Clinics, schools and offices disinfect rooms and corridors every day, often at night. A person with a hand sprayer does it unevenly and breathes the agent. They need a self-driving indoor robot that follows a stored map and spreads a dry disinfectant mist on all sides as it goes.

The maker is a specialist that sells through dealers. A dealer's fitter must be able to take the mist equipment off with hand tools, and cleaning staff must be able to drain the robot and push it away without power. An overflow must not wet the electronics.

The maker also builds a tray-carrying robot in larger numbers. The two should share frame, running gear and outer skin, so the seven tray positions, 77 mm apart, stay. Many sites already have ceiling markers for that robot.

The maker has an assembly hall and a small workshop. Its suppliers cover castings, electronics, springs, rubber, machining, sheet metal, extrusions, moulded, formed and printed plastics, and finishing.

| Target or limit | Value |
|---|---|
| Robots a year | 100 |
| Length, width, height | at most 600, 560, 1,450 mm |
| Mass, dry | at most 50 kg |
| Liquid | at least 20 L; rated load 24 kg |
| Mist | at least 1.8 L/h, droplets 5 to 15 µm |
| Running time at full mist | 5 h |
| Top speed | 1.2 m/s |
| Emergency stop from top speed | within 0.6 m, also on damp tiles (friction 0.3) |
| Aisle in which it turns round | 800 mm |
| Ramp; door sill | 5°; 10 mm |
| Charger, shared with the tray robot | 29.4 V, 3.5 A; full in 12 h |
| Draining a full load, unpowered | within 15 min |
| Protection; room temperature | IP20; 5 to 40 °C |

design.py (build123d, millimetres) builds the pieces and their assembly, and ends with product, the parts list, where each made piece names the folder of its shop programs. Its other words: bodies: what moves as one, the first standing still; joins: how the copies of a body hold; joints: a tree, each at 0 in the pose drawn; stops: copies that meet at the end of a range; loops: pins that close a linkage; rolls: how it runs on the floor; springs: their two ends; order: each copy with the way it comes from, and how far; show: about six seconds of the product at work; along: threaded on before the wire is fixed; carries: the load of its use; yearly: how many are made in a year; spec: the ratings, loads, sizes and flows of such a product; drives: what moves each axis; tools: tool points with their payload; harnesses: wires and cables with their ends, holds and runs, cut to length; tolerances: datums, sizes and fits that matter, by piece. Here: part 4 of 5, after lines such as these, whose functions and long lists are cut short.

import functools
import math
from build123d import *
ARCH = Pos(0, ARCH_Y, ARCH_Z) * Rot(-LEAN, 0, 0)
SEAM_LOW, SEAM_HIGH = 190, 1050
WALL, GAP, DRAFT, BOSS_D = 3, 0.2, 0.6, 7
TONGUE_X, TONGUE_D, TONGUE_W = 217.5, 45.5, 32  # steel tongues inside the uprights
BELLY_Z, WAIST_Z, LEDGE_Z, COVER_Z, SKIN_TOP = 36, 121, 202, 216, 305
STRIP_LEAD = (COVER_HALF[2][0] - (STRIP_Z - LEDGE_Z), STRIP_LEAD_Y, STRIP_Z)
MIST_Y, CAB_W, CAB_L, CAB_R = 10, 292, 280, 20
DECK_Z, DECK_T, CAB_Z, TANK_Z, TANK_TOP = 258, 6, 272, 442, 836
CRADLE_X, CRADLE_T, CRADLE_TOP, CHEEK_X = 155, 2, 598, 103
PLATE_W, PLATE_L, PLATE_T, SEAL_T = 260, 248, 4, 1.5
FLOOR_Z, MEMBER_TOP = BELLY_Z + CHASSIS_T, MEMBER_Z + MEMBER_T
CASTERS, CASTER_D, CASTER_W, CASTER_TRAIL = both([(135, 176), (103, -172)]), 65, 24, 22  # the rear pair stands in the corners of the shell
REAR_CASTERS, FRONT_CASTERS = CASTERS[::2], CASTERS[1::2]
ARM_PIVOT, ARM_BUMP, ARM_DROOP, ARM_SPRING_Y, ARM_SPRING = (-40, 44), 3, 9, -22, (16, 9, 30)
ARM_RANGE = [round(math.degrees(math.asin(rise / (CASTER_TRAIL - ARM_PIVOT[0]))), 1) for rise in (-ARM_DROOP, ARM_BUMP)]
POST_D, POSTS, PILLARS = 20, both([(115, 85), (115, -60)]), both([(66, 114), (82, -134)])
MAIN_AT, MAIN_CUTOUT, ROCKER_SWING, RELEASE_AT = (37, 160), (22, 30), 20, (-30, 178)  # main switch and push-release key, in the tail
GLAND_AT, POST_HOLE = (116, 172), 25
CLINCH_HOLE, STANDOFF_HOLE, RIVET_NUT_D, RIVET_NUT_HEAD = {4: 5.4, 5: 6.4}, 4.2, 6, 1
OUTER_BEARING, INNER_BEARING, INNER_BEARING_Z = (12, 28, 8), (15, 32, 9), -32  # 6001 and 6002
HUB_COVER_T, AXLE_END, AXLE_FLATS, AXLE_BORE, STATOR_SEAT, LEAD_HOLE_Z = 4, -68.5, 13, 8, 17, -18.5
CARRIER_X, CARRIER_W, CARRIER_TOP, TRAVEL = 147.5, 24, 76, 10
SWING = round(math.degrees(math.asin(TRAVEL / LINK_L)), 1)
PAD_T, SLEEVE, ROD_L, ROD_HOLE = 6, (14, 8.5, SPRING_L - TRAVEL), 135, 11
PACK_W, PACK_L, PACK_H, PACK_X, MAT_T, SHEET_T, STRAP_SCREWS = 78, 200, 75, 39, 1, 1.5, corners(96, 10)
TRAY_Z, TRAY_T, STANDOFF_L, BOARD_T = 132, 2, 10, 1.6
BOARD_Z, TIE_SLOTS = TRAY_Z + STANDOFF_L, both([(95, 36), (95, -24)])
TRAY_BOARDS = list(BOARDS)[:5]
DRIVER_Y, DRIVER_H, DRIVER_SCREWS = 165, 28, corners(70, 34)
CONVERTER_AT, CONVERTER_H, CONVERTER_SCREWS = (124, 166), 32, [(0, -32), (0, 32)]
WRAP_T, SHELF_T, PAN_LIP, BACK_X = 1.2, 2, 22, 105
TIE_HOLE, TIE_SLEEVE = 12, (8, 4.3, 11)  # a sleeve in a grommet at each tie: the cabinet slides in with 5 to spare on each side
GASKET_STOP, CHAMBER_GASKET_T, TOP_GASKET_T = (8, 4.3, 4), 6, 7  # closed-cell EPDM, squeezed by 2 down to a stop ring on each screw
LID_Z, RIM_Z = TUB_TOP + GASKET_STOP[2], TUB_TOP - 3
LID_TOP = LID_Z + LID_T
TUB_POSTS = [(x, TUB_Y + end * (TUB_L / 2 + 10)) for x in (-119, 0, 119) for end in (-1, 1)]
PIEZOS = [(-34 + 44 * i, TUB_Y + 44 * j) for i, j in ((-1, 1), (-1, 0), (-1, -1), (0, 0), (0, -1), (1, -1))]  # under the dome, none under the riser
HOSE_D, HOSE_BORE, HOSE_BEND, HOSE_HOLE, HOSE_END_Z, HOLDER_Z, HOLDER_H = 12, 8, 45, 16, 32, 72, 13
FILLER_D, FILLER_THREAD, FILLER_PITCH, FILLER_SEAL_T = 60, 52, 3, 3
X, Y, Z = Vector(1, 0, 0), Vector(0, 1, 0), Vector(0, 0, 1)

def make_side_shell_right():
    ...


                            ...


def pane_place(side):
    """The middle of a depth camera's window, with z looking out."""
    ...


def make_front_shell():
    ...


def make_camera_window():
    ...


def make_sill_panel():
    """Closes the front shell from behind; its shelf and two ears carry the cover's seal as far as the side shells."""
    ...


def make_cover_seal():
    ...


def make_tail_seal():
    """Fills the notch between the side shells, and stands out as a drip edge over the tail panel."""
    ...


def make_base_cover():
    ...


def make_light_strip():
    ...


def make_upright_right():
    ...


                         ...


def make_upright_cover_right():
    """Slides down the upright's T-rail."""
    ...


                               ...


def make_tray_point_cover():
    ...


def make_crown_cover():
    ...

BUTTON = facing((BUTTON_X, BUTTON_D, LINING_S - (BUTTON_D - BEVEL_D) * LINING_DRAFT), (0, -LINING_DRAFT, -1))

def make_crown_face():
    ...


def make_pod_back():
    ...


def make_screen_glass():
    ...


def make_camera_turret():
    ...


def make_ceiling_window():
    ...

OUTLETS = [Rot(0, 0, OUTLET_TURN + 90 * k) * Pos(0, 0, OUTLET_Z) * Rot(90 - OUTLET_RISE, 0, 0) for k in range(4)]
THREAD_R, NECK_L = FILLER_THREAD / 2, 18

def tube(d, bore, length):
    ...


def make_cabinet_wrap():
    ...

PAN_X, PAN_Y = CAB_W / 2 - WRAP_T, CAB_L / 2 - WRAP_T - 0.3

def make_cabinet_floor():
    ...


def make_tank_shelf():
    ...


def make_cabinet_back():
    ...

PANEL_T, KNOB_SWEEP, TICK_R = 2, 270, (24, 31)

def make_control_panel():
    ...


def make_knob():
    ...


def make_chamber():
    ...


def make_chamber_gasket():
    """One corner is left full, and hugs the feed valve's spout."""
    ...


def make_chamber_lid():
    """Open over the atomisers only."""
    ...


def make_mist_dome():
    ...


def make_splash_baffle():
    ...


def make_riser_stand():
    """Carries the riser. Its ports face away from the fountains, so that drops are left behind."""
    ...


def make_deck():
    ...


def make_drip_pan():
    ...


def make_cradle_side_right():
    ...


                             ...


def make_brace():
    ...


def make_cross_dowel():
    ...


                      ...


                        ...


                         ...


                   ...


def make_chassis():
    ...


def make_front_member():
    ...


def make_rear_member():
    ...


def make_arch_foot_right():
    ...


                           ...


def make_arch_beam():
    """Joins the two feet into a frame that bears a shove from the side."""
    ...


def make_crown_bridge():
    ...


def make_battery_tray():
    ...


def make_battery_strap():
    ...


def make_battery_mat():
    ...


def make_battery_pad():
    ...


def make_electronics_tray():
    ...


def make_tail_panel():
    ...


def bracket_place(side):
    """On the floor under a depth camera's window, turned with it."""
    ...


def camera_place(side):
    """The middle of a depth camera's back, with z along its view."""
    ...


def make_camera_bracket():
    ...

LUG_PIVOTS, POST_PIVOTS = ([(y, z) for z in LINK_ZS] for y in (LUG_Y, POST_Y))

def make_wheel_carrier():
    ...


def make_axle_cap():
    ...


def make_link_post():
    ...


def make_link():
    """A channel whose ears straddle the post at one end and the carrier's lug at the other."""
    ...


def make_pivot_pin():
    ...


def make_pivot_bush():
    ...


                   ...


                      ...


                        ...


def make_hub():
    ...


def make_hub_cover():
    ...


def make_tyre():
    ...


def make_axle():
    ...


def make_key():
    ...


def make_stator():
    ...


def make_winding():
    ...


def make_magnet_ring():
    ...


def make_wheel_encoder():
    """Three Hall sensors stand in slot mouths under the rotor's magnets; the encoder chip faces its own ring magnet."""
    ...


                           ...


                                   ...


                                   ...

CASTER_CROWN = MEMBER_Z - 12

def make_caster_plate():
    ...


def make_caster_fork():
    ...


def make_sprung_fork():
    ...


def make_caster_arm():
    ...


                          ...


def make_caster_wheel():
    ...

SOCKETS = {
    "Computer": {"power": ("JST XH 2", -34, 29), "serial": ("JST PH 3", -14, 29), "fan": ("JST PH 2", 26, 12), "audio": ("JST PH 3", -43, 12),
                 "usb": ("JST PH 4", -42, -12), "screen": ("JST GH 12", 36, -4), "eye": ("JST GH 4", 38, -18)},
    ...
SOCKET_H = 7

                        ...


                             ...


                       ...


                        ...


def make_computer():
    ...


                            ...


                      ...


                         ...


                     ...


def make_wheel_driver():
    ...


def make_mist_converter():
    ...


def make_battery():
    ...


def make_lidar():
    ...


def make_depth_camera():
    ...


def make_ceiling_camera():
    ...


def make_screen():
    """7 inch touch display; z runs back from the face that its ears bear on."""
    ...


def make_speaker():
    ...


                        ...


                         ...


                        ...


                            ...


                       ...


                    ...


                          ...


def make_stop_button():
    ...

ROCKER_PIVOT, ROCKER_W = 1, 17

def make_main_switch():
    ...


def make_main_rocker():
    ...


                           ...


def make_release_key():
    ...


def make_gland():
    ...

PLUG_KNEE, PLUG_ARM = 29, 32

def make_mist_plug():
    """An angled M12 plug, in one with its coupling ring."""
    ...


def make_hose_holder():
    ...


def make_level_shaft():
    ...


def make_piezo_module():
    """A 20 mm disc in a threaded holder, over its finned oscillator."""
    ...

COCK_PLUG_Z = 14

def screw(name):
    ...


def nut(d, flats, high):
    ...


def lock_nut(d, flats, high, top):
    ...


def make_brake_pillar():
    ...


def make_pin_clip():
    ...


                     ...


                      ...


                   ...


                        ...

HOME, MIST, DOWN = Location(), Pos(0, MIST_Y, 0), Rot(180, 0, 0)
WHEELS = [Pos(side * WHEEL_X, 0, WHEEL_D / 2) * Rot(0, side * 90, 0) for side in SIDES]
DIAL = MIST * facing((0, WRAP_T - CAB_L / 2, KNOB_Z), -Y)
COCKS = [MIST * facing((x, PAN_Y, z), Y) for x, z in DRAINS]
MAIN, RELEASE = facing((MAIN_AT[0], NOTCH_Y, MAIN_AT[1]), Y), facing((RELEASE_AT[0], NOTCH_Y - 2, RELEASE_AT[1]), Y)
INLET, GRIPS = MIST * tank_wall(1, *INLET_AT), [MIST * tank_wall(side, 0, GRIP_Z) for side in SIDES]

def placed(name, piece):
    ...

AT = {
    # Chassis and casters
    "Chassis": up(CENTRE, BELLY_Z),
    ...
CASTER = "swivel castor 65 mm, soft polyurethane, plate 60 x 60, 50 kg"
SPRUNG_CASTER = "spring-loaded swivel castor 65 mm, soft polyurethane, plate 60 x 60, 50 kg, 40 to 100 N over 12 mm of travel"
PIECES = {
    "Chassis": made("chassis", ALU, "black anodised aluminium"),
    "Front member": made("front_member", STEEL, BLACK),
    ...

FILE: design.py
# ================================================================ Bodies, joins and joints
def every(*names):
    return [f"{name}-{k + 1}" for name in names for k in range(len(AT[name]))]


def share(k, parts, *names):
    """The copies of the k-th of several like sub-assemblies, counted from 1."""
    return [copy for name in names for copy in every(name)[(k - 1) * len(AT[name]) // parts:k * len(AT[name]) // parts]]


def at_end(end, *names):
    """The copies in the front (-1) or rear (1) half."""
    return [copy for name in names for copy, place in zip(every(name), AT[name]) if place.position.Y * end > 0]


def joined(name, other, how):
    """Each copy of one piece with its copy of the other."""
    a, b = every(name), every(other)
    return [[copy, b[k * len(b) // len(a)], how] for k, copy in enumerate(a)]


def spot(place, x=0, y=0, z=0):
    return [round(v, 2) for v in (place * Pos(x, y, z)).position]


def heading(place, way=Z):
    return [round(v, 4) for v in (place * Pos(way)).position - place.position]


HANDS = [(1, 1, "right"), (2, -1, "left")]
ALONG, BACK, AHEAD = heading(ARCH), heading(ARCH, Y), heading(ARCH, -Y)
BODIES = {"frame": ["Chassis-1"], "knob": every("Knob", "Knob screw", "Level shaft"), "stop button": ["Stop button-1"], "drain lever": ["Drain lever-1"],
          "tank drain lever": ["Drain lever-2"], "main rocker": ["Main rocker-1"], "release key": ["Release key-1"], "filler cap": every("Filler cap", "Filler seal")}
JOINTS, LOOPS = [], []
for k, side, hand in HANDS:
    BODIES[f"{hand} carrier"] = share(2 * k - 1, 4, "Pivot bush") + share(k, 2, "Wheel carrier", "Axle cap", "Cap screw", "Axle", "Key", "Stator", "Winding", "Wheel encoder",
                                                                         "Outer bearing race", "Inner bearing race")
    BODIES[f"{hand} lower link"], BODIES[f"{hand} upper link"] = (share(n, 4, "Link", "Pivot pin", "Pin clip") for n in (2 * k - 1, 2 * k))
    BODIES[f"{hand} wheel"] = share(k, 2, "Hub", "Hub cover", "Hub screw", "Tyre", "Magnet ring", "Encoder magnet", "Outer bearing ring", "Inner bearing ring")
    lower, upper, lower_lug, upper_lug = ([side * CARRIER_X, y, z] for y, z in POST_PIVOTS + LUG_PIVOTS)
    JOINTS += [{"name": f"{hand} suspension", "type": "hinge", "on": "frame", "moves": f"{hand} lower link", "at": lower, "axis": X, "range": [-SWING, SWING]},
               {"name": f"{hand} carrier", "type": "hinge", "on": f"{hand} lower link", "moves": f"{hand} carrier", "at": lower_lug, "axis": X},
               {"name": f"{hand} upper link", "type": "hinge", "on": "frame", "moves": f"{hand} upper link", "at": upper, "axis": X},
               {"name": f"{hand} wheel", "type": "hinge", "on": f"{hand} carrier", "moves": f"{hand} wheel", "at": spot(WHEELS[k - 1]), "axis": X}]
    LOOPS.append({"between": [f"{hand} upper link", f"{hand} carrier"], "at": upper_lug, "axis": X})
for k, (x, y) in enumerate(REAR_CASTERS, 1):
    BODIES[f"caster fork {k}"], BODIES[f"caster wheel {k}"] = [f"Caster fork-{k}"], [f"Caster wheel-{k}"]
    JOINTS += [{"name": f"caster swivel {k}", "type": "hinge", "on": "frame", "moves": f"caster fork {k}", "at": [x, y, CASTER_CROWN + 3], "axis": Z},
               {"name": f"caster wheel {k}", "type": "hinge", "on": f"caster fork {k}", "moves": f"caster wheel {k}", "at": [x, y + CASTER_TRAIL, CASTER_D / 2], "axis": X}]
for k, (x, y) in enumerate(FRONT_CASTERS, 1):
    fork, arm, wheel = (f"front caster {part} {k}" for part in ("fork", "arm", "wheel"))
    BODIES[fork], BODIES[arm], BODIES[wheel] = [f"Front caster fork-{k}"], [f"Front caster arm-{k}"], [f"Front caster wheel-{k}"]
    JOINTS += [{"name": f"front caster swivel {k}", "type": "hinge", "on": "frame", "moves": fork, "at": [x, y, CASTER_CROWN + 3], "axis": Z},
               {"name": arm, "type": "hinge", "on": fork, "moves": arm, "at": [x, y + ARM_PIVOT[0], ARM_PIVOT[1]], "axis": X, "range": ARM_RANGE},
               {"name": wheel, "type": "hinge", "on": arm, "moves": wheel, "at": [x, y + CASTER_TRAIL, CASTER_D / 2], "axis": X}]
JOINTS += [
    {"name": "mist level", "type": "hinge", "on": "frame", "moves": "knob", "at": spot(DIAL), "axis": Y, "range": [-KNOB_SWEEP / 2, KNOB_SWEEP / 2], "holds_by": ["Level control-1", "Level shaft-1"]},
    {"name": "stop", "type": "slide", "on": "frame", "moves": "stop button", "at": spot(AT["Stop button"][0], z=12), "axis": ALONG, "range": [-4, 0], "holds_by": ["Stop switch-1", "Stop button-1"]},
    *({"name": name, "type": "hinge", "on": "frame", "moves": f"{name} lever", "at": spot(COCKS[k - 1], z=COCK_PLUG_Z), "axis": Z, "range": [0, 90], "holds_by": [f"Drain cock-{k}", f"Drain lever-{k}"]}
      for k, name in enumerate(("drain", "tank drain"), 1)),
    {"name": "main switch", "type": "hinge", "on": "frame", "moves": "main rocker", "at": spot(MAIN, z=-ROCKER_PIVOT), "axis": X, "range": [0, ROCKER_SWING], "holds_by": ["Main switch-1", "Main rocker-1"]},
    {"name": "push release", "type": "hinge", "on": "frame", "moves": "release key", "at": spot(RELEASE), "axis": Y, "range": [0, 90], "holds_by": ["Release switch-1", "Release key-1"]},
    {"name": "filler", "type": "screw", "on": "frame", "moves": "filler cap", "at": spot(AT["Filler cap"][0]), "axis": Z, "pitch": FILLER_PITCH, "range": [0, 360 * NECK_L / FILLER_PITCH], "comes_out": True,
     "holds_by": ["Filler seal-1", "Filler neck-1"]},
]
JOINS = [join for row in (
    ("Key", "Axle", "press"), ("Outer bearing race", "Axle", "press"), ("Inner bearing race", "Axle", "press"),  # push fits, size on size, shut in by shoulders
    ("Stator", "Axle", "glue"), ("Link post dowel", "Link post", "press"), ("Tail nut", "Tail panel", "press"), ("Bridge nut", "Crown bridge", "press"), ("Crown nut", "Crown bridge", "press"),
    ("Outer bearing ring", "Hub", "press"), ("Inner bearing ring", "Hub cover", "press"), ("Magnet ring", "Hub", "glue"), ("Tyre", "Hub", "overmould"),
    ("Encoder magnet", "Hub cover", "glue"), ("Droop pad", "Chassis", "glue"),
    ("Bump sleeve", "Spring washer", "glue"), ("Battery mat", "Battery tray", "glue"), ("Battery pad", "Battery strap", "glue"), ("Board standoff", "Electronics tray", "press"),
    ("Screen glass", "Screen", "glue"), ("Ceiling window", "Camera turret", "glue"), ("Rubber foot", "Cabinet floor", "glue"),
    ("Mist board standoff", "Cabinet floor", "press"), ("Cabinet nut", "Cabinet wrap", "press"), ("Back nut", "Cabinet wrap", "press"), ("Cover seal", "Base cover", "glue"),
    ("Light strip", "Base cover", "glue"), ("Tail seal", "Tail panel", "glue"), ("Main switch", "Tail panel", "snap"),
    ("Sump", "Tank", "weld"), ("Tank stud", "Tank", "weld"), ("Control panel", "Cabinet wrap", "glue"), ("Filler neck", "Top plate", "glue"), ("Riser collar", "Riser", "glue"),
    ("Riser stand", "Chamber lid", "weld"), ("Mist dome", "Chamber lid", "weld"), ("Splash baffle", "Chamber lid", "weld"),  # hot-air welds
    ("Drain hose", "Drain elbow", "press"), ("Drain hose", "Drain cock", "press"), ("Spout hose", "Drain cock", "press"), ("Rivet nut", "Tank", "stake"), ("Riser seal", "Riser", "press"),
    ("Stem seal", "Riser", "press"), ("Outlet stem", "Stem seal", "press"),  # the head turns and pulls off by hand against its O-ring
    ("Outlet duct", "Outlet stem", "glue")) for join in joined(*row)]
JOINS += [[clip, f"{hose} hose-1", "clamp"] for clip, hose in zip(every("Hose clip", "Hose holder"), "Drain Drain Spout Sump Sump Tank Overflow Spout Tank".split())]
JOINS += [["Overflow hose-1", "Overflow union-1", "press"], ["Sump hose-1", "Drain elbow-2", "press"], ["Sump hose-1", "Drain cock-2", "press"], ["Tank hose-1", "Drain cock-2", "press"],
          ["Riser seal-1", "Tank-1", "press"], ["Riser seal-2", "Mist dome-1", "press"]]
for k, side, hand in HANDS:
    JOINS += [[copy, f"Upright {hand}-1", "glue"] for copy in share(k, 2, "Tray point cover")]
    JOINS += [[f"Upright cover {hand}-1", f"Upright {hand}-1", "glue"]]  # elastic MS polymer under the lowest 20 mm of its back flange only: the rest slides on the T-rail
    JOINS += [[copy, f"{seat}-{k}", "press"] for n, seat in ((2 * k - 1, "Wheel carrier"), (2 * k, "Link post")) for copy in share(n, 4, "Pivot bush")]
    JOINS += [[copy, ("Cabinet floor-1", "Tank shelf-1")[k - 1], "press"] for copy in share(k, 2, "Pan nut")]
    JOINS += [[f"Camera window-{k}", "Front shell-1", "glue"], ["Drip pan-1", f"Deck post-{2 * k - 1}", "snap"]]


# ================================================================ Order of assembly
def put(what, way=None, travel=40, **more):
    """One step: a piece's name for all its copies, a group's name, or a list of copies."""
    copies = what if isinstance(what, list) else [what] if what not in AT else every(what)
    return {"put": copies, **({"from": list(way), "travel": travel} if way is not None else {}), **more}


def group(name, steps, way=None, travel=40, **more):
    return [{"group": name, "steps": steps}, put("@" + name, way, travel, **more)]


def wheel_unit(k, side, hand):
    out = X * side
    def own(*names): return share(k, 2, *names)
    motor = [put(own("Axle")), put(own("Key"), -Z * side, 15), put(own("Stator", "Winding", "Wheel encoder"), out, 50),
             *group(f"{hand} hub cover", [put(own("Hub cover")), put(own("Inner bearing race", "Inner bearing ring"), out), put(own("Encoder magnet"), out)], -out, 60),
             *group(f"{hand} rotor", [put(own("Hub")), put(own("Tyre"), in_place="poured"), put(own("Outer bearing race", "Outer bearing ring"), -out, 50), put(own("Magnet ring"), -out, 50)], out, 70),
             put(own("Hub screw"), -out, 20)]
    def bushes(n): return [put(share(n, 8, "Pivot bush"), X, 20), put(share(n + 1, 8, "Pivot bush"), -X, 20)]
    link_post = [put(own("Link post")), *bushes(4 * k - 1), put(own("Link post dowel"), -Z, 15)]
    unit = [put(own("Wheel carrier")), *bushes(4 * k - 3), put(own("Link"), -Y), *group(f"{hand} link post", link_post, -Y), put(own("Pivot pin"), out, 45),
            put(own("Pin clip"), Z, 20), *group(f"{hand} motor", motor, Z, 100), put(own("Axle cap"), Z), put(own("Cap screw"), Z)]
    return [put(own("Droop pad"), Z), *group(f"{hand} wheel unit", unit, Z, 160), put(own("Link post screw"), -Z, 20), put(own("Spring rod"), Z, 60), put(own("Rod nut"), -Z, 15),
            put(own("Spring"), Z, 100), *group(f"{hand} bump stop", [put(own("Spring washer")), put(own("Bump sleeve"), -Z)], Z, 90), put(own("Preload nut"), Z)]


def member_unit(end, name, caster, more):
    casters = [put(share(k, 2, *(part for part, piece in PIECES.items() if piece.get("bought") == caster)), -Z) for k in (1, 2)]
    return group(name.lower(), [put(name), *casters, put(at_end(end, "Caster screw"), -Z, 80), put(at_end(end, "Tray pillar"), Z), put(at_end(end, "Pillar screw"), -Z, 20), *more], Z, 100)


def through_wall(name, fitting, way, k=1):
    """A fitting goes through its wall with its seal, and takes its nut from the other side."""
    return [put(f"{name} seal-{k}", way, 10), put(fitting, way, 25), put(f"{name} nut-{k}", -way, 15)]


def drain_unit(k, hose, nut_way):
    """A cock with its hose goes in through its tab and its nut, and the hose onto the elbow."""
    steps = [put(hose), put(f"Hose clip-{3 * k - 2}", -Y), put(f"Hose clip-{3 * k - 1}", Y), put([f"Drain cock-{k}", f"Drain lever-{k}"], Y)]
    return [put(f"Cock nut-{k}", nut_way), *group(f"drain {k}", steps, Y, 150)]


CHAMBER_UNIT = [put("Chamber"), put("Piezo seal", -Z), put("Piezo module", -Z), put("Piezo nut", Z, 80), *through_wall("Elbow", "Drain elbow-1", -Z),
                put("Elbow seal-3", -Z, 10), put("Overflow union", -Z, 25), put("Standpipe", Z, 70), *group("overflow", [put("Overflow hose"), put("Hose clip-7", Z)], -Z)]
LID_UNIT = [put("Chamber lid"), put("Splash baffle", -Z), put("Riser stand", Z), put("Mist dome", Z), put("Riser seal-2", Z),
            put("Mist fan", Z), put("Mist fan screw", Z), *through_wall("Float", "Float switch", -Z), *through_wall("Float", "Flood switch", -Z, 2)]
WRAP_UNIT = [put("Cabinet wrap"), *(put(share(k, 2, "Cabinet nut"), -X * side, 15) for k, side, _ in HANDS), put("Back nut", -Y, 10), put("Control panel", -Y),
             put(every("Level control", "Level shaft"), Y), put("Level nut", -Y), put("Knob", -Y), put("Knob screw", -Z, 20)]
TANK_UNIT = [put("Tank shelf"), put(share(3, 4, "Pan nut"), -X, 10), put(share(4, 4, "Pan nut"), X, 10),
             *group("moulding", [put("Tank"), put("Sump", -Z), put("Tank stud", -Z)], Z), put("Tank washer", -Z), put("Tank nut", -Z),
             put("Rivet nut", Z), put("Riser seal-1", Z, 420), *through_wall("Valve", "Feed valve", -Z), *through_wall("Elbow", "Drain elbow-2", -Z, 2), *drain_unit(2, "Sump hose", -Z),
             put("Inlet seal", heading(INLET), 10), put("Float valve", path=[[-50, -30, 0], [0, 0, 120]]), put("Inlet", heading(INLET), 25), *through_wall("Float", "Level sender", Z, 3),
             *(put(share(k, 2, name), heading(GRIPS[k - 1])) for k in (1, 2) for name in ("Grip washer", "Grip", "Grip screw")),
             *(put(share(k, 2, "Grip nut"), path=[heading(GRIPS[k - 1], Z * -30), [0, 0, 80]]) for k in (1, 2))]
MIST_UNIT = [put("Cabinet floor"), put(share(1, 4, "Pan nut"), -X, 10), put(share(2, 4, "Pan nut"), X, 10), put("Mist board standoff", -Z), put("Rubber foot", -Z), put("Floor grommet", Z),
             put("Chamber post", Z), put("Chamber post screw", -Z), put("Mist board", Z), put("Mist board screw", Z), *group("chamber", CHAMBER_UNIT, Z, 120), *drain_unit(1, "Drain hose", Z),
             put("Chamber gasket", Z), put(every("Gasket stop")[:len(TUB_POSTS)], Z),
             *group("lid", LID_UNIT, Z, 60), put("Lid screw", Z), *group("wrap", WRAP_UNIT, Z, 180), put(share(1, 4, "Pan screw"), X), put(share(2, 4, "Pan screw"), -X),
             *group("tank", TANK_UNIT, Z, 80), put(share(3, 4, "Pan screw"), X), put(share(4, 4, "Pan screw"), -X),
             *group("riser", [put("Riser"), put("Riser collar", Z, 80)], Z, 470), put("Top gasket", Z, 60), put(every("Gasket stop")[len(TUB_POSTS):], Z),
             *group("top", [put("Top plate"), put("Filler neck", -Z)], Z, 60), put("Plate screw", Z), *group("cap", [put("Filler cap"), put("Filler seal", -Z, 15)], Z),
             *group("back", [put("Cabinet back"), put("Coupler", Y), put("Coupler nut", -Y)], Y, 60), put("Back screw", Y),
             *group("spout", [put("Spout hose"), put("Hose clip-3", -Y)], Y), *group("tank spout", [put("Tank hose"), put("Hose clip-6", -Y)], Y)]
BRIDGE_UNIT = [put("Crown bridge"), *(put(share(k, 2, "Bridge nut"), X * side) for k, side, _ in HANDS), put("Crown nut", AHEAD, 20),
               put("Camera turret", ALONG), put("Turret screw", -Vector(ALONG)), put("Ceiling camera", Z), put("Ceiling camera screw", Z), put("Ceiling window", Z),
               put(every("Stop switch", "Stop button"), ALONG), put("Stop nut", -Vector(ALONG))]
FACE_UNIT = [put("Crown face"), put("Screen", BACK, 70), put("Screen screw", BACK, 60), put("Screen glass", AHEAD),
             put("Power button", heading(ARCH * BUTTON), 20), put("Button nut", path=[heading(ARCH * BUTTON, Z * -14), heading(ARCH, Y * 50)])]
# Service: lidar and depth cameras lie behind the front shell, the wheels behind the side shells, the mist board's plugs behind the cabinet's back.
# In the tail, the main switch parts both packs from everything, and the key frees the wheels for pushing. The drip pan pulls out backward, with the two hoses unclipped.
# The mist unit, drained by its cocks, comes off with one plug and four screws; the hatch under the drip pan then opens on the blade fuses and the packs' plugs.
# The packs are charged in place, and are changed with deck, base cover and the electronics tray, which lifts with its boards on, taken off.
ORDER = [
    put("Chassis"), *(step for hand in HANDS for step in wheel_unit(*hand)), put("Spacer", Z), put("Spacer screw", -Z, 20),
    *member_unit(-1, "Front member", SPRUNG_CASTER, [put("Lidar", Z), put("Lidar screw", -Z)]),
    *member_unit(1, "Rear member", CASTER, [put("Wheel driver", Z), put("Driver screw", Z), put("Mist converter", Z), put("Converter screw", Z), put("Speaker", Z), put("Speaker screw", Z),
                                            put("Brake pillar", Z), put("Brake board", Z), put("Brake board screw", Z)]),
    put("Member screw", Z), put("Camera bracket", Z), put("Bracket screw", Z),
    *(step for k, side, _ in HANDS for step in (put(f"Depth camera-{k}", heading(camera_place(side))), put(share(k, 2, "Depth camera screw"), heading(camera_place(side), -Z), 15))),
    put("Deck post", Z), put("Post screw", -Z, 20),
    put("Battery tray", Z, 240), put("Battery mat", Z, 240), put("Battery-1", Z, 240), put("Battery-2", Z, 240), *group("strap", [put("Battery strap"), put("Battery pad", -Z, 90)], Z, 240), put("Strap screw", Z),
    *group("tray", [put("Electronics tray"), put("Board standoff", -Z), put(every(*TRAY_BOARDS), Z), put("Board screw", Z), put("Computer fan", Z), put("Computer fan screw", Z)], Z, 140),
    put("Tray screw", Z),
    *group("tail", [put("Tail panel"), *(put(share(k, 3, "Tail nut"), way) for k, way in enumerate((Z, -Z, -Y), 1)), put("Hose holder", Y), put("Holder screw", Y),
                    put("Charge jack", Y), put("Jack nut", -Y), put(every("Main switch", "Main rocker"), Y), put(every("Release switch", "Release key"), -Y), put("Release nut", Y),
                    put("Tail seal", Z)], Y, 60), put("Tail screw", -Z, 20),
    put(every("Arch foot right", "Arch foot left"), Z), put("Foot screw", Z),
    *group("beam", [put("Arch beam"), put("Sill panel", BACK), put("Sill screw", BACK)], Z, 160), *(put(share(k, 2, "Beam screw"), X * side) for k, side, _ in HANDS),
    *(step for k, side, hand in HANDS for step in (put(f"Upright {hand}", ALONG, 250), put(share(k, 2, "Upright screw", "Tray point cover"), -X * side, 20), put(f"Upright cover {hand}", ALONG, 880))),
    *group("bridge", BRIDGE_UNIT, ALONG, 70), *(put(share(k, 2, "Bridge screw"), -X * side, 20) for k, side, _ in HANDS),
    *group("face", FACE_UNIT, AHEAD, 90), put("Face screw", BACK, 70), put("Crown cover", ALONG, 190), put("Crown screw", BACK),
    put("Pod back", BACK), put("Pod screw", BACK),
    *(step for k, side, hand in HANDS for step in (put(f"Side shell {hand}", X * side, 200), put(share(k, 2, "Shell screw"), -X * side))), put("Shelf screw", Z, 140),
    *group("cover", [put("Base cover"), put("Cover seal", -Z), put("Light strip", Z), put("Cover grommet", Z), put("Gland", Z), put("Gland nut", -Z)], Z, 70), put("Cover screw", Z), put("Hatch plug", Z),
    *group("front", [put("Front shell"), *(put(f"Camera window-{k}", heading(pane_place(side))) for k, side, _ in HANDS)], -Y, 170), put("Chin screw", -Z, 20),
    *(put(f"Cheek screw-{k}", -X * side) for k, side, _ in HANDS),
    put("Deck", Z), put("Deck screw", Z), put("Drip pan", Y, 320),
    *(step for k, side, hand in HANDS for step in (put(f"Brace-{k}", -X * side), put(f"Pad screw-{k}", -X * side), put(f"Cross dowel-{k}", AHEAD),
                                                   put(f"Cradle side {hand}", path=[[-4 * side, 0, 0], [0, 0, 40]]), put(f"Brace screw-{k}", -X * side))), put("Cradle screw", Z),
    *(put(share(k, 2, "Cradle grommet"), X * side, 20) for k, side, _ in HANDS),
    *group("mist unit", MIST_UNIT, path=[[0, 0, 5], [0, 320, 0]]), *(put(share(k, 2, f"Cabinet {name}"), X * side, 20) for k, side, _ in HANDS for name in ("sleeve", "washer", "screw")), put("Mist plug", Y, 15),
    *group("outlet head", [put("Outlet stem"), put("Stem seal", -Z), *(put(f"Outlet duct-{k}", heading(at), 15) for k, at in enumerate(OUTLETS, 1))], Z, 50),
]


# ================================================================ Wiring
# Rail      source                                   volts       amps  feeds
# +24V      two packs, 20 A fuse each, main switch   23 to 29.4  14    relay, amplifier and converter; charged through the jack (5 A fuse)
# DRIVE     relay, 15 A fuse                         23 to 29.4  8     wheel driver, 16 A at peak ("Drive supply"), and by its brake output the brake relays
# MIST      relay, 7.5 A fuse                        23 to 29.4  4.5   mist converter ("Converter supply")
# MIST      mist converter, limited to 5 A           24          4.1   mist board ("Mist feed", "Mist inlet"); a net of its own under the same name
# AUDIO     3 A fuse, switched on by +12V            23 to 29.4  0.5   amplifier, 2 A at peak
# +12V      5 A converter, latched by the button     12          2.7   three fused outlets:
# PC_12V    2.5 A fuse                               12          1.5   computer with its fan, screen and ceiling camera
# HUB_12V   1.5 A fuse                               12          0.7   hub
# CTL_12V   1 A fuse                                 12          0.5   controller, light strip (0.35 A PTC of its own), stop loop and relay coil
# +5V       the hub's own 3 A converter              5           1.3   lidar and depth cameras
# Main switch ("Main switch 1", "Main switch 2"): one pole behind each pack's fuse.
# Hub motors with their Hall sensors and encoders: wheel driver ("Motor 1", "Motor 2"), commanded over "CAN"; their phases pass through the brake board.
# Stop button ("Stop loop"), two channels: contact A opens the driver's stop input ("Driver stop"), which brakes the wheels in 0.75 s, as hard as damp stone allows;
# contact B opens the feed of the relay's coil, which a capacitor holds for about a second before it cuts DRIVE and MIST.
# The controller reads both, and keeps the relay off if they differ. The computer runs on, and sees a welded relay in the supply voltage that the driver reports.
# Without DRIVE (stopped, switched off or flat) the brake relays fall back and short each motor's phases through the key switch ("Release 1", "Release 2").
# Turning the key opens the shorts, so that the robot can be pushed, and the relays' coils, so that it can't be driven until the key is turned back.
# The charger's plug joins the jack's third pin to GND: that holds the relay off in hardware, and tells the controller ("Charge").
# Atomisers, mist fan and feed valve: low-side switches of the mist board, which also reads the chamber's two floats, the tank's level and the knob.
# The computer drives its own fan, the amplifier the two speakers. The controller carries the gyro and tilt sensor.
CUT_LENGTHS = {
    "Motor 1": [75, 115, 44, 135, 85, 105, 105], "Motor 2": [75, 115, 44, 65, 145], "Phases 1": [70], "Phases 2": [70], "Brake coils": [65],
    "Driver stop": [100], "Pack 1": [135], "Pack 2": [135], "Drive supply": [105], "CAN": [100, 145], "Computer supply": [140], "Hub supply": [170, 80],
    "Amplifier supply": [80], "Host serial": [40], "Audio": [75], "Hub": [60], "Computer fan": [55], "Lidar": [145], "Speaker 1": [80, 65, 125, 105],
    "Speaker 2": [80, 150], "Power button": [85, 120, 300, 1090], "Ceiling camera": [260, 1115, 185], "Screen": [60, 250, 1125, 145], "Converter supply": [180],
    "Mist feed": [80, 120, 115, 38, 98], "Mist inlet": [65, 70, 120], "Mist fan": [85, 105, 125], "Knob": [130, 180, 65], "Atomiser 1": [55, 70],
    "Atomiser 2": [90, 70], "Atomiser 3": [130, 70], "Atomiser 4": [100, 70], "Atomiser 5": [135, 70], "Atomiser 6": [165, 70], "Controller supply": [50],
    "Depth camera 1": [34, 140], "Depth camera 2": [34, 115], "Charge": [165], "Main switch 1": [175], "Main switch 2": [195], "Release 1": [160],
    "Release 2": [165], "Stop loop": [110, 37, 270, 965, 130], "Light strip": [200, 80], "Chamber float": [90, 95, 165], "Flood switch": [85, 110, 140],
    "Feed valve": [80, 140, 105, 135, 60], "Tank level": [85, 150],
}


def plug(name, ref, **more):
    return {"board": f"{name} board-1", "ref": ref, "keyed": "label with its socket's number", **more}


def lead(copy, at, out, by="lead", **more):
    """Where wires leave a bought unit, in that unit's own frame."""
    name, k = copy.rsplit("-", 1)
    place = AT[name][int(k) - 1]
    return {"on": copy, "by": by, "at": spot(place, *at), "out": heading(place, Vector(out).normalized()), **more}


def socket(unit, name, **more):
    kind, x, y = SOCKETS[unit][name]
    return lead(f"{unit}-1", (x, y, {"Wheel driver": DRIVER_H, "Screen": 3}.get(unit, BOARD_T) + SOCKET_H), Z, kind, row=X, keyed="label with its socket's name", **more)


def tie(copy, at, along): return {"tie": copy, "at": list(at), "along": list(along)}
def tape(copy, at, along, by="tape"): return {"by": by, "on": copy, "at": list(at), "along": list(along)}
def edge_tie(k, rise=1.4): return tie("Electronics tray-1", (math.copysign(98.2, TIE_SLOTS[k][0]), TIE_SLOTS[k][1], TRAY_Z + TRAY_T + rise), Y)
def on_the_driver(x, y): return tape("Wheel driver-1", (x, y, MEMBER_TOP + DRIVER_H + 2.2), X)
def post_tie(k, by, along): return tie(f"Chamber post-{k}", spot(MIST * Pos(*TUB_POSTS[k - 1]), *by), along)
def behind_the_dome(y, *xs): return [tape("Chamber lid-1", (x, y, LID_TOP + 1.6), X) for x in xs]
def under_the_shelf(x, y, along): return tape("Tank shelf-1", (x, y, TANK_Z - SHELF_T - 1.6), along)
def breakout(at, along): return {"at": list(at), "along": list(along)}


def harness(name, after, ends, runs, cover=None, **conductors):
    """A run lists ends, holds and points in turn; "y" is the breakout. Each span takes the next of the harness's cut lengths."""
    holds, laid, lengths = {}, [], iter(CUT_LENGTHS.get(name, ()))
    for run in runs:
        via = []
        for k, stop in enumerate(run, 1):
            if isinstance(stop, dict):
                key = "y" if len(stop) == 2 else f"h{len(holds) + 1}"
                holds[key], stop = stop, key
            via.append(stop if isinstance(stop, str) else list(stop))
            if isinstance(stop, str) and k < len(run):
                via.append(next(lengths, 0))
        laid.append({"via": via, "cover": cover} if cover else via)
    return {"name": name, "after": after, "ends": ends, "holds": holds, "runs": laid, **conductors}


def wires(size, *rows, to="b", first=1):
    """Each row: net, colour, amps, and the pins at both ends where they aren't the next in turn."""
    return [[net, f"a.{pins[0] if pins else n + first}", f"{to}.{pins[1] if pins else n + 1}", f"{size} {colour}", amps] for n, (net, colour, amps, *pins) in enumerate(rows)]


def pair(size, plus, minus, amps): return wires(size, (plus, "red", amps), (minus, "black", amps))
def heavy_pair(size, plus, amps): return wires(size, ("GND", "black", amps), (plus, "red", amps))  # pin 1 of an XT plug is its minus
def line(a, b): return wires("AWG26", (a, "yellow", 0.05), (b, "green", 0.05), ("GND", "black", 0.05))
def data(kind, d, amps, to="b"): return [{"kind": kind, "d": d, "from": "a", "to": to, "amps": amps}]


def link(name, after, a, way, b, conductors, cover=None):
    """A harness with two ends."""
    return harness(name, after, {"a": a, "b": b}, [["a", *way, "b"]], cover, **{"cables" if isinstance(conductors[0], dict) else "wires": conductors})


def up_the_arch(k, side, hand, d, tied=(220, 27.4, 148)):
    """From the base, round the front of the arch's foot and through the upright's duct into the crown."""
    def at(x, s): return spot(ARCH, side * x, d, s)
    x = tied[0] + 4
    return [at(160, 52), at(208, 78), tie(f"Arch foot {hand}-1", spot(ARCH, side * tied[0], *tied[1:]), ALONG), at(x, 240), at(x, 600), at(x, 1040), at(x, 1110), at(200, 1153)]


def phases(side, k):
    """One motor's three wires; the middle one passes the brake board unswitched."""
    return wires("AWG18 PTFE", (f"{side}U{k}", "yellow", 6), (f"V{k}", "green", 6), (f"{side}W{k}", "blue", 6))


def motor_harness(k, side, to_brake, to_driver):
    wheel = WHEELS[k - 1]
    way = ["a", spot(wheel, -12, 0, -17.5), spot(wheel, -3, 0, -21), spot(wheel, 0, 0, -32), tape(f"Axle-{k}", spot(wheel, 0, 0, AXLE_END + 3), X, "glue"),  # potted in the axle
           (side * 114, 5, 70), (side * 98, 40, 78), tie(f"Deck post-{2 * k - 1}", (side * 102, 85, 95), (0, 0.9, 0.4)), breakout((side * 98, 116, 122), (0, 0.6, 0.8))]
    sensors = zip("+5V GND HALL_U HALL_V HALL_W ENC_A ENC_B".split(), "red black yellow green blue white grey".split())
    return harness(f"Motor {k}", "Post screw-1", {"a": lead(f"Winding-{k}", (-26, 0, -17), X, row=Y), "b": plug("Brake", f"J{k}", **THREADED), "c": socket("Wheel driver", f"encoder {k}", **THREADED)},
                   [way, ["y", *to_brake, "b"], ["y", *to_driver, "c"]], "sleeve",
                   wires=phases("", k) + wires("AWG28 PTFE", *((*row, 0.05) for row in sensors), to="c", first=4))


BOARDS_IN, THREADED = "Tray screw-1", {"fitted_in_place": True}
LATCH_LINES = zip("CTL_12V GND HOLD BUTTON ENABLE SENSE_B PACK_SENSE SENSE_A PLUGGED".split(), "red black orange yellow green blue white grey violet".split(), (0.4, 0.4, *[0.01] * 7))
STOP_CORES = [("CTL_12V", "brown", 0.1), ("STOP_B", "white", 0.1), ("CTL_12V", "green", 0.02), ("STOP_A", "yellow", 0.02)]
MIST_CORES = [("MIST", "brown", 4.1, "AWG18", "a.2"), ("TO_MIST", "white", 0.05, "AWG26", "c.1"),  # in the order of the M12 pins
              ("GND", "blue", 4.1, "AWG18", "a.1"), ("FROM_MIST", "black", 0.05, "AWG26", "c.2")]
OUTLET_X = (-93, -82, -72, -48, -37, -26)  # the atomisers' plugs on the mist board
HARNESSES = [
    motor_harness(1, 1, [(84, 165, 140), on_the_driver(30, 198), on_the_driver(-50, 198), (-102, 188, 152)], [(70, 160, 152)]),
    motor_harness(2, -1, [(-104, 132, 146)], [(-80, 140, 162), (-36, 172, 152)]),
    *(link(f"Phases {k}", "Brake board screw-1", socket("Wheel driver", f"phases {k}"), [(-72, DRIVER_Y + SOCKETS["Wheel driver"][f"phases {k}"][2], 150)], plug("Brake", f"J{k + 2}"), phases("DRIVE_", k)) for k in (1, 2)),
    link("Brake coils", "Brake board screw-1", socket("Wheel driver", "brake"), [(-72, 161, 140)], plug("Brake", "J5"), pair("AWG24", "RELEASE", "GND", 0.1)),
    link("Driver stop", BOARDS_IN, plug("Power", "J11"), [(-54, 112, 172), (-36, 140, 150)], socket("Wheel driver", "stop"), pair("AWG26", "STOP_A", "GND", 0.01), "twisted"),
    *(link(f"Pack {k}", BOARDS_IN, lead(f"Battery-{k}", (0, PACK_L / 2, PACK_H - 10), Y, row=X), [(side * 39, 122, 150), (side * 40, 108, 190)], plug("Power", f"J{k}"),
           heavy_pair("AWG14 silicone", f"PACK{k}", 14)) for k, side, _ in HANDS),
    link("Drive supply", BOARDS_IN, plug("Power", "J3"), [(-13, 115, 186), (-12, 138, 162)], socket("Wheel driver", "power"), heavy_pair("AWG16 silicone", "DRIVE", 8)),
    link("CAN", BOARDS_IN, plug("Controller", "J2"), [(92, 35, 170), tie("Deck post-1", (103.8, 85, 164), (0, 0.9, -0.45)), (70, 134, 156), (24, 150, 148)], socket("Wheel driver", "can"), line("CANH", "CANL"), "twisted"),
    link("Controller supply", BOARDS_IN, plug("Power", "J10"), [(30, 16.5, 170)], plug("Controller", "J1"), wires("AWG26", *LATCH_LINES)),
    link("Computer supply", BOARDS_IN, plug("Power", "J7"), [(54, 12, 182), (16, -42, 172)], socket("Computer", "power"), pair("AWG22", "PC_12V", "GND", 1.5)),
    link("Hub supply", BOARDS_IN, plug("Power", "J12"), [(60, 10, 184), (-4, -6, 170), tape("Electronics tray-1", (-16, -40, TRAY_Z + TRAY_T + 1.6), Y), (-22, -66, 150), (-34, -78, 168)], socket("Expansion board", "power"), pair("AWG22", "HUB_12V", "GND", 0.7)),
    link("Amplifier supply", BOARDS_IN, plug("Power", "J8"), [(-42, 2, 174)], socket("Amplifier", "power"), pair("AWG22", "AUDIO", "GND", 0.5)),
    link("Host serial", BOARDS_IN, plug("Controller", "J4"), [(31, -48.5, 166)], socket("Computer", "serial"), line("TO_HOST", "FROM_HOST")),
    link("Audio", BOARDS_IN, socket("Computer", "audio"), [(-22, -65, 170)], socket("Amplifier", "audio"), line("LEFT", "RIGHT"), "twisted"),
    link("Hub", BOARDS_IN, socket("Computer", "usb"), [(-13, -100, 174)], socket("Expansion board", "usb"), data("USB cable", 2.8, 0.1)),
    link("Computer fan", BOARDS_IN, lead("Computer fan-1", (8, 20, 7), Y), [(64, -58, 168), (71, -70, 168)], socket("Computer", "fan"), pair("AWG26", "PC_12V", "GND", 0.1)),
    link("Lidar", BOARDS_IN, lead("Lidar-1", (0, 38, 9), Y), [(-8, -144, 108), (-40, -156, 148), (-51, -132, 172)], socket("Expansion board", "lidar"), data("USB cable", 2.8, 0.5)),
    *(link(f"Depth camera {k}", BOARDS_IN, lead(f"Depth camera-{k}", (-side * 23, -7, 5), -Y),
           [tie(f"Camera bracket-{k}", spot(bracket_place(side), -side * 22, 29.5, 195), heading(bracket_place(side), Vector(0, 0.3, -0.95))), way, (x, -134, 173)],
           socket("Expansion board", f"depth {k}"), data("USB cable", 2.8, 0.4)) for k, side, way, x in ((1, 1, (10, -175, 168), -30), (2, -1, (-48, -172, 168), -66))),
    *(link(f"Speaker {k}", BOARDS_IN, lead(f"Speaker-{k}", (-side * 18, 0, 17), -X * side, "solder"), [(side * 163, 128, 114), (side * 144, 108, 122), tie(f"Deck post-{2 * k - 1}", (side * 126.6, 85, 130), (0, -0.8, 0.6)), *way],
           socket("Amplifier", f"speaker {k}"), pair("AWG24", f"SPK{k}+", f"SPK{k}-", 1), "twisted")
      for k, side, way in ((1, 1, [(108, 58, 140), edge_tie(0), (84, 17, 137), tape("Electronics tray-1", (-10, 17, 135.6), X), (-52, 8, 148), (-60, -12, 168)]), (2, -1, [(-112, 25, 156), (-80, -14, 168)]))),
    link("Charge", "Tail screw-1", lead("Charge jack-1", (0, 0, -18), -Z, "solder"), [(-44, 190, 152), (-58, 160, 172), (-66, 112, 184)], plug("Power", "J5"),
         pair("AWG20", "CHARGE", "GND", 4) + wires("AWG22", ("PLUGGED", "violet", 0.01, 3, 3)), "twisted"),
    *(link(f"Main switch {k}", "Tail screw-1", plug("Power", f"J{12 + k}"), way, lead("Main switch-1", (side * 5.5, 0, -18), -Z, "spade 6.3", row=Z, pitch=12),
           wires("AWG14 silicone", ("+24V", "red", 14), (f"FUSED{k}", "red", 14)))
      for k, side, way in ((1, 1, [(28, 100, 202), (36, 150, 192)]), (2, -1, [(-36, 96, 201), (14, 150, 186)]))),
    *(link(f"Release {k}", "Tail screw-1", plug("Brake", f"J{5 + k}"), way, lead("Release switch-1", (-14, 0, z), -X, "ferrule", row=Y, pitch=5),
           wires("AWG18 PTFE", (f"SHORT_{outer}{k}", "blue", 6), (f"V{k}", "green", 6), (f"SHORT_{inner}{k}", "yellow", 6)) + wires("AWG22", (coil, "red", 0.1, 4, 4)))
      for k, z, (outer, inner), coil, way in ((1, -13, "WU", "RELEASE", [(-124, 200, 176)]), (2, -36, "UW", "COILS", [(-120, 166, 180)]))),
    link("Power button", "Face screw-1", plug("Power", "J9"), [(84, 88, 166), tape("Electronics tray-1", (90, 50, TRAY_Z + TRAY_T + 1.4), Y), (104, 0, 146),
                                                              tie("Deck post-2", (103.6, POSTS[1][1], 160), (0, -0.9, 0.4)), (120, -140, 164), *up_the_arch(*HANDS[0], 15, (226, 27.9, 170)), spot(ARCH, 176, 34, 1170)],
         lead("Power button-1", (9.5, 0, -12), X), pair("AWG26", "BUTTON_FEED", "BUTTON", 0.01), "twisted"),
    link("Stop loop", "Bridge screw-6", plug("Power", "J6"), [(-88, 26, 176), edge_tie(3, 2.5), tie("Deck post-4", (-102.5, POSTS[1][1], 142), (0, -0.95, 0.3)), (-120, -140, 158), *up_the_arch(*HANDS[1], 25, (222, 27, 148))[:-2],
                                                             tie("Crown bridge-1", spot(ARCH, -TONGUE_X - 4, 27, SEAM_HIGH + 30), ALONG), spot(ARCH, -208, 25, 1148)],
         lead("Stop switch-1", (-6.5, -3.8, -17), (-0.87, -0.5, 0), "solder"),
         [{"kind": "4x0.25 cable", "d": 4.8, "from": "a", "to": "b", "cores": [[net, str(n), str(n), colour, amps] for n, (net, colour, amps) in enumerate(STOP_CORES, 1)]}]),
    link("Ceiling camera", "Bridge screw-6", socket("Computer", "eye"), [(96, -118, 172), *up_the_arch(*HANDS[0], 21, (225, 27.9, 158)), tape("Crown bridge-1", spot(ARCH, 135, 30, 1178.5), X), spot(ARCH, 60, 40, 1166), spot(ARCH, 14, 47, 1158)],
         lead("Ceiling camera-1", (0, 0, -3), -Z), data("USB cable", 2.8, 0.3)),
    link("Screen", "Face screw-1", socket("Computer", "screen"), [(92, -84, 180), tie("Deck post-2", (113, POSTS[1][1] - 12, 174), (0.9, -0.15, -0.4)), (142, -110, 152), *up_the_arch(*HANDS[0], 26.5),
                                                                  tape("Crown bridge-1", spot(ARCH, 130, 40, 1177.9), X), spot(ARCH, 80, 48, 1155), spot(ARCH, 42, 50, 1120)],
         socket("Screen", "video"), data("display and touch cable", 4, 0.6)),
    link("Light strip", "Shelf screw-1", lead("Light strip-1", STRIP_LEAD, -X, row=Y, after="Light strip-1"), [(190, 22, 200), (120, 10, 160), edge_tie(1), (98, -46, 150), (90, -34, 168)],
         plug("Controller", "J5", **THREADED), pair("AWG26", "STRIP_12V", "STRIP_LOW", 0.25)),
    link("Converter supply", BOARDS_IN, plug("Power", "J4"), [(22, 112, 192), (70, 140, 182), (98, 152, 148)], lead("Mist converter-1", (-24, -12, CONVERTER_H), Z), heavy_pair("AWG18 silicone", "MIST", 4.5), "twisted"),
    harness("Mist feed", "Shelf screw-1",
            {"a": lead("Mist converter-1", (20, 0, CONVERTER_H), Z), "c": plug("Controller", "J3"), "s": {"by": "strip", "at": [*GLAND_AT, COVER_Z - 24], "along": Z},
             "b": {**lead("Coupler-1", (0, PLUG_ARM, PLUG_KNEE), Y, "M12 power 4", after="Mist plug-1", **THREADED), "drawn": "Mist plug-1"}},
            [["a", (134, 168, 146), "s"], ["c", (58, 30, 178), tie("Deck post-1", (103.8, 85, 178), (0, 0.8, -0.6)), (114, 150, 164), "s"],
             ["s", {"by": "Gland-1", "at": [*GLAND_AT, COVER_Z + 14], "along": Z}, "b"]],
            wires=[[net, end, f"s.{n}", f"{size} {colour}", amps] for n, (net, colour, amps, size, end) in enumerate(MIST_CORES, 1)],
            cables=[{"kind": "4x0.75 cable", "d": 6.5, "from": "s", "to": "b", "cores": [[net, str(n), str(n), colour, amps] for n, (net, colour, amps, *_) in enumerate(MIST_CORES, 1)]}]),
    harness("Mist inlet", "Pan screw-8", {"b": lead("Coupler-1", (0, 0, -14), -Z), "a": plug("Mist", "J1"), "c": plug("Mist", "J13")},
            [["b", (76, 118, 346), breakout((40, 118, 334), -X)], ["y", (4, 118, 328), "a"], ["y", (-34, 132, 322), "c"]],
            wires=[[net, f"b.{n}", end, f"{size} {colour}", amps] for n, (net, colour, amps, size, end) in enumerate(MIST_CORES, 1)]),
    link("Mist fan", "Lid screw-1", lead("Mist fan-1", (-22, 30, 8), Y), [(60, 52, 398), *behind_the_dome(71, 20, -80), (-104, 88, 372)], plug("Mist", "J3"), pair("AWG22", "MIST", "FAN_LOW", 0.15)),
    link("Chamber float", "Lid screw-1", lead("Float switch-1", (0, 0, -13), -Z), [(78, 50, 412), *behind_the_dome(65, 30, -56), (-80, 84, 396), (-84, 125, 350)], plug("Mist", "J10"),
         pair("AWG26", "CHAMBER_LOW_IN", "GND", 0.01)),
    link("Flood switch", "Lid screw-1", lead("Flood switch-1", (0, 0, -13), -Z), [(62, 56, 414), *(tape("Chamber lid-1", (x, 76.6, LID_Z + 3), X) for x in (36, -66)), (-104, 112, 352)], plug("Mist", "J14"),
         pair("AWG26", "FLOOD_IN", "GND", 0.01)),
    link("Knob", "Pan screw-4", lead("Level control-1", (-12, 0, -7), -X, "solder"),
         [(-112, -120, 345), post_tie(1, (-6.2, 0, 335), (0, 0.85, -0.5)), post_tie(2, (-6.2, 0, 316), (0, 0.9, -0.4)), (-123, 108, 306)], plug("Mist", "J12"), line("+5V", "KNOB"), "twisted"),
    link("Feed valve", "Pan screw-8", lead("Feed valve-1", (-14, 32, -18), -X),
         [under_the_shelf(88, 20, Y), (76, 96, 434), under_the_shelf(30, 120, X), under_the_shelf(-70, 120, X), (-106, 104, 418), (-116, 84, 376), post_tie(2, (0, 6.7, 345), Z)], plug("Mist", "J2"), pair("AWG22", "MIST", "VALVE_LOW", 0.25)),
    link("Tank level", "Pan screw-8", lead("Level sender-1", (0, 0, -13), -Z), [(-66, 112, 410), tape("Tank shelf-1", (-92, MIST_Y + PAN_Y - SHELF_T - 1.6, 426), X), (-104, 138, 390)], plug("Mist", "J11"),
         pair("AWG26", "TANK_LEVEL_IN", "GND", 0.01)),
]
for n, (x, (u, v)) in enumerate(zip(OUTLET_X, PIEZOS)):
    way = [(x, MIST_Y + v + 14, 282), tape("Cabinet floor-1", (x, 58, CAB_Z + SHEET_T + 1.6), Y), (x, 76, 296), (x, 85, 308)]
    HARNESSES.append(link(f"Atomiser {n + 1}", "Cock nut-1", lead(f"Piezo module-{n + 1}", (10, 0, -24), -X), way, plug("Mist", f"J{n + 4}"), pair("AWG22", "MIST", f"BANK{(1, 2, 2, 3, 3, 3)[n]}_LOW", 0.6)))


if __name__ == "__main__":
    assembly = Compound(children=[
        *placed("Chassis", make_chassis()),  # Chassis
        *placed("Front member", make_front_member()),  # Front member
        *placed("Rear member", make_rear_member()),  # Rear member
        *placed("Spacer", make_spacer()),  # Spacer
        *placed("Spacer screw", screw("ISO7380 M5x16")),  # Spacer screw
        *placed("Member screw", screw("ISO7380 M5x16")),  # Member screw
        *placed("Caster plate", make_caster_plate()),  # Caster plate
        *placed("Caster fork", make_caster_fork()),  # Caster fork
        *placed("Caster wheel", make_caster_wheel()),  # Caster wheel
        *placed("Front caster plate", make_caster_plate()),  # Front caster plate
        *placed("Front caster fork", make_sprung_fork()),  # Front caster fork
        *placed("Front caster arm", make_caster_arm()),  # Front caster arm
        *placed("Front caster spring", make_caster_spring()),  # Front caster spring
        *placed("Front caster wheel", make_caster_wheel()),  # Front caster wheel
        *placed("Caster screw", screw("ISO7380 M5x8")),  # Caster screw
        *placed("Deck post", make_deck_post()),  # Deck post
        *placed("Post screw", screw("ISO7380 M6x16")),  # Post screw
        *placed("Axle", make_axle()),  # Axle
        *placed("Hub", make_hub()),  # Hub

        *placed("Hub cover", make_hub_cover()),  # Hub cover
        *placed("Tyre", make_tyre()),  # Tyre
        *placed("Key", make_key()),  # Key
        *placed("Stator", make_stator()),  # Stator
        *placed("Winding", make_winding()),  # Winding
        *placed("Wheel encoder", make_wheel_encoder()),  # Wheel encoder
        *placed("Magnet ring", make_magnet_ring()),  # Magnet ring
        *placed("Encoder magnet", make_encoder_magnet()),  # Encoder magnet
        *placed("Outer bearing race", bearing_inner(*OUTER_BEARING)),  # Outer bearing race
        *placed("Outer bearing ring", bearing_outer(*OUTER_BEARING)),  # Outer bearing ring
        *placed("Inner bearing race", bearing_inner(*INNER_BEARING)),  # Inner bearing race
        *placed("Inner bearing ring", bearing_outer(*INNER_BEARING)),  # Inner bearing ring
        *placed("Hub screw", screw("ISO7380 M4x10")),  # Hub screw
        *placed("Wheel carrier", make_wheel_carrier()),  # Wheel carrier
        *placed("Axle cap", make_axle_cap()),  # Axle cap
        *placed("Cap screw", screw("ISO4762 M5x20")),  # Cap screw
        *placed("Pivot bush", make_pivot_bush()),  # Pivot bush
        *placed("Link", make_link()),  # Link
        *placed("Link post", make_link_post()),  # Link post
        *placed("Link post dowel", dowel(4, 12)),  # Link post dowel
        *placed("Link post screw", screw("ISO7380 M5x16")),  # Link post screw
        *placed("Pivot pin", make_pivot_pin()),  # Pivot pin
        *placed("Pin clip", make_pin_clip()),  # Pin clip
        *placed("Spring rod", stud(8, ROD_L)),  # Spring rod
        *placed("Rod nut", nut(8, 13, 4)),  # Rod nut
        *placed("Droop pad", make_droop_pad()),  # Droop pad
        *placed("Spring", make_spring()),  # Spring
        *placed("Bump sleeve", make_bump_sleeve()),  # Bump sleeve
        *placed("Spring washer", tube(24, 8.4, 2)),  # Spring washer
        *placed("Preload nut", lock_nut(8, 13, 6.8, 9.2)),  # Preload nut
        *placed("Battery tray", make_battery_tray()),  # Battery tray
        *placed("Battery mat", make_battery_mat()),  # Battery mat
        *placed("Battery", make_battery()),  # Battery
        *placed("Battery pad", make_battery_pad()),  # Battery pad
        *placed("Battery strap", make_battery_strap()),  # Battery strap
        *placed("Strap screw", screw("ISO7380 M5x8")),  # Strap screw
        *placed("Wheel driver", make_wheel_driver()),  # Wheel driver
        *placed("Driver screw", screw("ISO7380 M4x8")),  # Driver screw
        *placed("Mist converter", make_mist_converter()),  # Mist converter
        *placed("Converter screw", screw("ISO7380 M5x8")),  # Converter screw
        *placed("Brake pillar", make_brake_pillar()),  # Brake pillar
        *placed("Brake board", make_brake_board()),  # Brake board
        *placed("Brake board screw", screw("ISO7045 M3x6")),  # Brake board screw
        *placed("Tray pillar", make_tray_pillar()),  # Tray pillar
        *placed("Pillar screw", screw("ISO7380 M4x14")),  # Pillar screw
        *placed("Electronics tray", make_electronics_tray()),  # Electronics tray
        *placed("Tray screw", screw("ISO7380 M4x10")),  # Tray screw
        *placed("Board standoff", tube(STANDOFF_HOLE, 3, STANDOFF_L)),  # Board standoff
        *placed("Power board", make_power_board()),  # Power board
        *placed("Controller board", make_controller_board()),  # Controller board
        *placed("Computer", make_computer()),  # Computer
        *placed("Expansion board", make_expansion_board()),  # Expansion board
        *placed("Amplifier", make_amplifier()),  # Amplifier
        *placed("Board screw", screw("ISO7045 M3x6")),  # Board screw
        *placed("Computer fan", make_computer_fan()),  # Computer fan
        *placed("Computer fan screw", screw("ISO7045 M3x16")),  # Computer fan screw
        *placed("Speaker", make_speaker()),  # Speaker
        *placed("Speaker screw", screw("ISO7045 M3x6")),  # Speaker screw
        *placed("Lidar", make_lidar()),  # Lidar
        *placed("Lidar screw", screw("ISO7045 M3x10")),  # Lidar screw
        *placed("Camera bracket", make_camera_bracket()),  # Camera bracket
        *placed("Bracket screw", screw("ISO7380 M4x8")),  # Bracket screw
        *placed("Depth camera", make_depth_camera()),  # Depth camera
        *placed("Depth camera screw", screw("ISO7045 M3x6")),  # Depth camera screw
        *placed("Tail panel", make_tail_panel()),  # Tail panel
        *placed("Tail nut", clinch_nut(4)),  # Tail nut
        *placed("Tail screw", screw("ISO7380 M4x10")),  # Tail screw
        *placed("Hose holder", make_hose_holder()),  # Hose holder
        *placed("Holder screw", screw("ISO7380 M4x8")),  # Holder screw
        *placed("Charge jack", make_charge_jack()),  # Charge jack
        *placed("Jack nut", nut(16, 19, 3)),  # Jack nut
        *placed("Main switch", make_main_switch()),  # Main switch
        *placed("Main rocker", make_main_rocker()),  # Main rocker
        *placed("Release switch", make_release_switch()),  # Release switch
        *placed("Release key", make_release_key()),  # Release key
        *placed("Release nut", nut(16, 19, 3)),  # Release nut
        *placed("Tail seal", make_tail_seal()),  # Tail seal
        *placed("Power button", make_power_button()),  # Power button
        *placed("Button nut", nut(19, 22, 3)),  # Button nut
        *placed("Arch foot right", make_arch_foot_right()),  # Arch foot right
        *placed("Upright right", make_upright_right()),  # Upright right
        *placed("Upright cover right", make_upright_cover_right()),  # Upright cover right
        *placed("Arch foot left", make_arch_foot_left()),  # Arch foot left
        *placed("Upright left", make_upright_left()),  # Upright left
        *placed("Upright cover left", make_upright_cover_left()),  # Upright cover left
        *placed("Crown face", make_crown_face()),  # Crown face
        *placed("Crown cover", make_crown_cover()),  # Crown cover
        *placed("Foot screw", screw("ISO7380 M6x16")),  # Foot screw
        *placed("Arch beam", make_arch_beam()),  # Arch beam
        *placed("Beam screw", screw("ISO4762 M5x20")),  # Beam screw
        *placed("Upright screw", screw("ISO7380 M5x10")),  # Upright screw
        *placed("Tray point cover", make_tray_point_cover()),  # Tray point cover
        *placed("Crown bridge", make_crown_bridge()),  # Crown bridge
        *placed("Bridge nut", clinch_nut(5)),  # Bridge nut
        *placed("Crown nut", clinch_nut(4)),  # Crown nut
        *placed("Bridge screw", screw("ISO7380 M5x10")),  # Bridge screw
        *placed("Face screw", screw("TAPPING 3.5x12")),  # Face screw
        *placed("Screen", make_screen()),  # Screen
        *placed("Screen screw", screw("TAPPING 3.5x9.5")),  # Screen screw
        *placed("Screen glass", make_screen_glass()),  # Screen glass
        *placed("Pod back", make_pod_back()),  # Pod back
        *placed("Pod screw", screw("TAPPING 3.5x12")),  # Pod screw
        *placed("Crown screw", screw("ISO7380 M4x10")),  # Crown screw
        *placed("Camera turret", make_camera_turret()),  # Camera turret
        *placed("Turret screw", screw("TAPPING 3.5x12")),  # Turret screw
        *placed("Ceiling camera", make_ceiling_camera()),  # Ceiling camera
        *placed("Ceiling camera screw", screw("TAPPING 2.9x9.5")),  # Ceiling camera screw
        *placed("Ceiling window", make_ceiling_window()),  # Ceiling window
        *placed("Stop switch", make_stop_switch()),  # Stop switch
        *placed("Stop button", make_stop_button()),  # Stop button
        *placed("Stop nut", nut(16, 19, 3)),  # Stop nut
        *placed("Side shell right", make_side_shell_right()),  # Side shell right
        *placed("Side shell left", make_side_shell_left()),  # Side shell left
        *placed("Shell screw", screw("TAPPING 3.5x19")),  # Shell screw
        *placed("Shelf screw", screw("ISO7380 M4x8")),  # Shelf screw
        *placed("Front shell", make_front_shell()),  # Front shell
        *placed("Chin screw", screw("ISO7380 M4x10")),  # Chin screw
        *placed("Cheek screw", screw("ISO7380 M4x8")),  # Cheek screw
        *placed("Camera window", make_camera_window()),  # Camera window
        *placed("Sill panel", make_sill_panel()),  # Sill panel
        *placed("Sill screw", screw("ISO7380 M4x8")),  # Sill screw
        *placed("Cover seal", make_cover_seal()),  # Cover seal
        *placed("Light strip", make_light_strip()),  # Light strip
        *placed("Base cover", make_base_cover()),  # Base cover
        *placed("Cover screw", screw("TAPPING 3.5x12")),  # Cover screw
        *placed("Cover grommet", grommet(POST_HOLE, POST_D - 1, WALL)),  # Cover grommet
        *placed("Hatch plug", make_hatch_plug()),  # Hatch plug
        *placed("Gland", make_gland()),  # Gland
        *placed("Gland nut", nut(16, 19, 4)),  # Gland nut
        *placed("Deck", make_deck()),  # Deck
        *placed("Deck screw", screw("ISO7380 M6x16")),  # Deck screw
        *placed("Drip pan", make_drip_pan()),  # Drip pan
        *placed("Cradle side right", make_cradle_side_right()),  # Cradle side right
        *placed("Cradle side left", make_cradle_side_left()),  # Cradle side left
        *placed("Cradle screw", screw("ISO7380 M5x8")),  # Cradle screw
        *placed("Brace", make_brace()),  # Brace
        *placed("Brace screw", screw("ISO7380 M5x20")),  # Brace screw
        *placed("Cross dowel", make_cross_dowel()),  # Cross dowel
        *placed("Pad screw", screw("ISO7380 M5x16")),  # Pad screw
        *placed("Cradle grommet", grommet(TIE_HOLE, TIE_SLEEVE[0], CRADLE_T)),  # Cradle grommet
        *placed("Cabinet sleeve", tube(*TIE_SLEEVE)),  # Cabinet sleeve
        *placed("Cabinet washer", tube(12, 4.3, 1)),  # Cabinet washer
        *placed("Cabinet screw", screw("ISO7380 M4x16")),  # Cabinet screw
        *placed("Cabinet floor", make_cabinet_floor()),  # Cabinet floor
        *placed("Rubber foot", make_rubber_foot()),  # Rubber foot
        *placed("Floor grommet", grommet(HOSE_HOLE, HOSE_D, SHEET_T)),  # Floor grommet
        *placed("Cabinet wrap", make_cabinet_wrap()),  # Cabinet wrap
        *placed("Tank shelf", make_tank_shelf()),  # Tank shelf
        *placed("Pan nut", clinch_nut(4)),  # Pan nut
        *placed("Pan screw", screw("ISO7380 M4x8")),  # Pan screw
        *placed("Cabinet nut", clinch_nut(4)),  # Cabinet nut
        *placed("Cabinet back", make_cabinet_back()),  # Cabinet back
        *placed("Back nut", clinch_nut(4)),  # Back nut
        *placed("Back screw", screw("ISO7380 M4x8")),  # Back screw
        *placed("Coupler", make_coupler()),  # Coupler
        *placed("Coupler nut", nut(16, 19, 4)),  # Coupler nut
        *placed("Mist plug", make_mist_plug()),  # Mist plug
        *placed("Mist board standoff", tube(STANDOFF_HOLE, 3, STANDOFF_L)),  # Mist board standoff
        *placed("Mist board", make_mist_board()),  # Mist board
        *placed("Mist board screw", screw("ISO7045 M3x6")),  # Mist board screw
        *placed("Control panel", make_control_panel()),  # Control panel
        *placed("Level control", make_level_control()),  # Level control
        *placed("Level shaft", make_level_shaft()),  # Level shaft
        *placed("Level nut", nut(10, 14, 2.5)),  # Level nut
        *placed("Knob", make_knob()),  # Knob
        *placed("Knob screw", stud(4, 12)),  # Knob screw
        *placed("Chamber post", make_chamber_post()),  # Chamber post
        *placed("Chamber post screw", screw("ISO7380 M4x10")),  # Chamber post screw
        *placed("Chamber", make_chamber()),  # Chamber
        *placed("Chamber gasket", make_chamber_gasket()),  # Chamber gasket
        *placed("Gasket stop", tube(*GASKET_STOP)),  # Gasket stop
        *placed("Chamber lid", make_chamber_lid()),  # Chamber lid
        *placed("Lid screw", screw("ISO7380 M4x20")),  # Lid screw
        *placed("Splash baffle", make_splash_baffle()),  # Splash baffle
        *placed("Riser stand", make_riser_stand()),  # Riser stand
        *placed("Mist dome", make_mist_dome()),  # Mist dome
        *placed("Piezo module", make_piezo_module()),  # Piezo module
        *placed("Piezo seal", tube(34, 24, SEAL_T)),  # Piezo seal
        *placed("Piezo nut", nut(24, 30, 4)),  # Piezo nut
        *placed("Mist fan", make_mist_fan()),  # Mist fan
        *placed("Mist fan screw", screw("TAPPING 2.9x32")),  # Mist fan screw
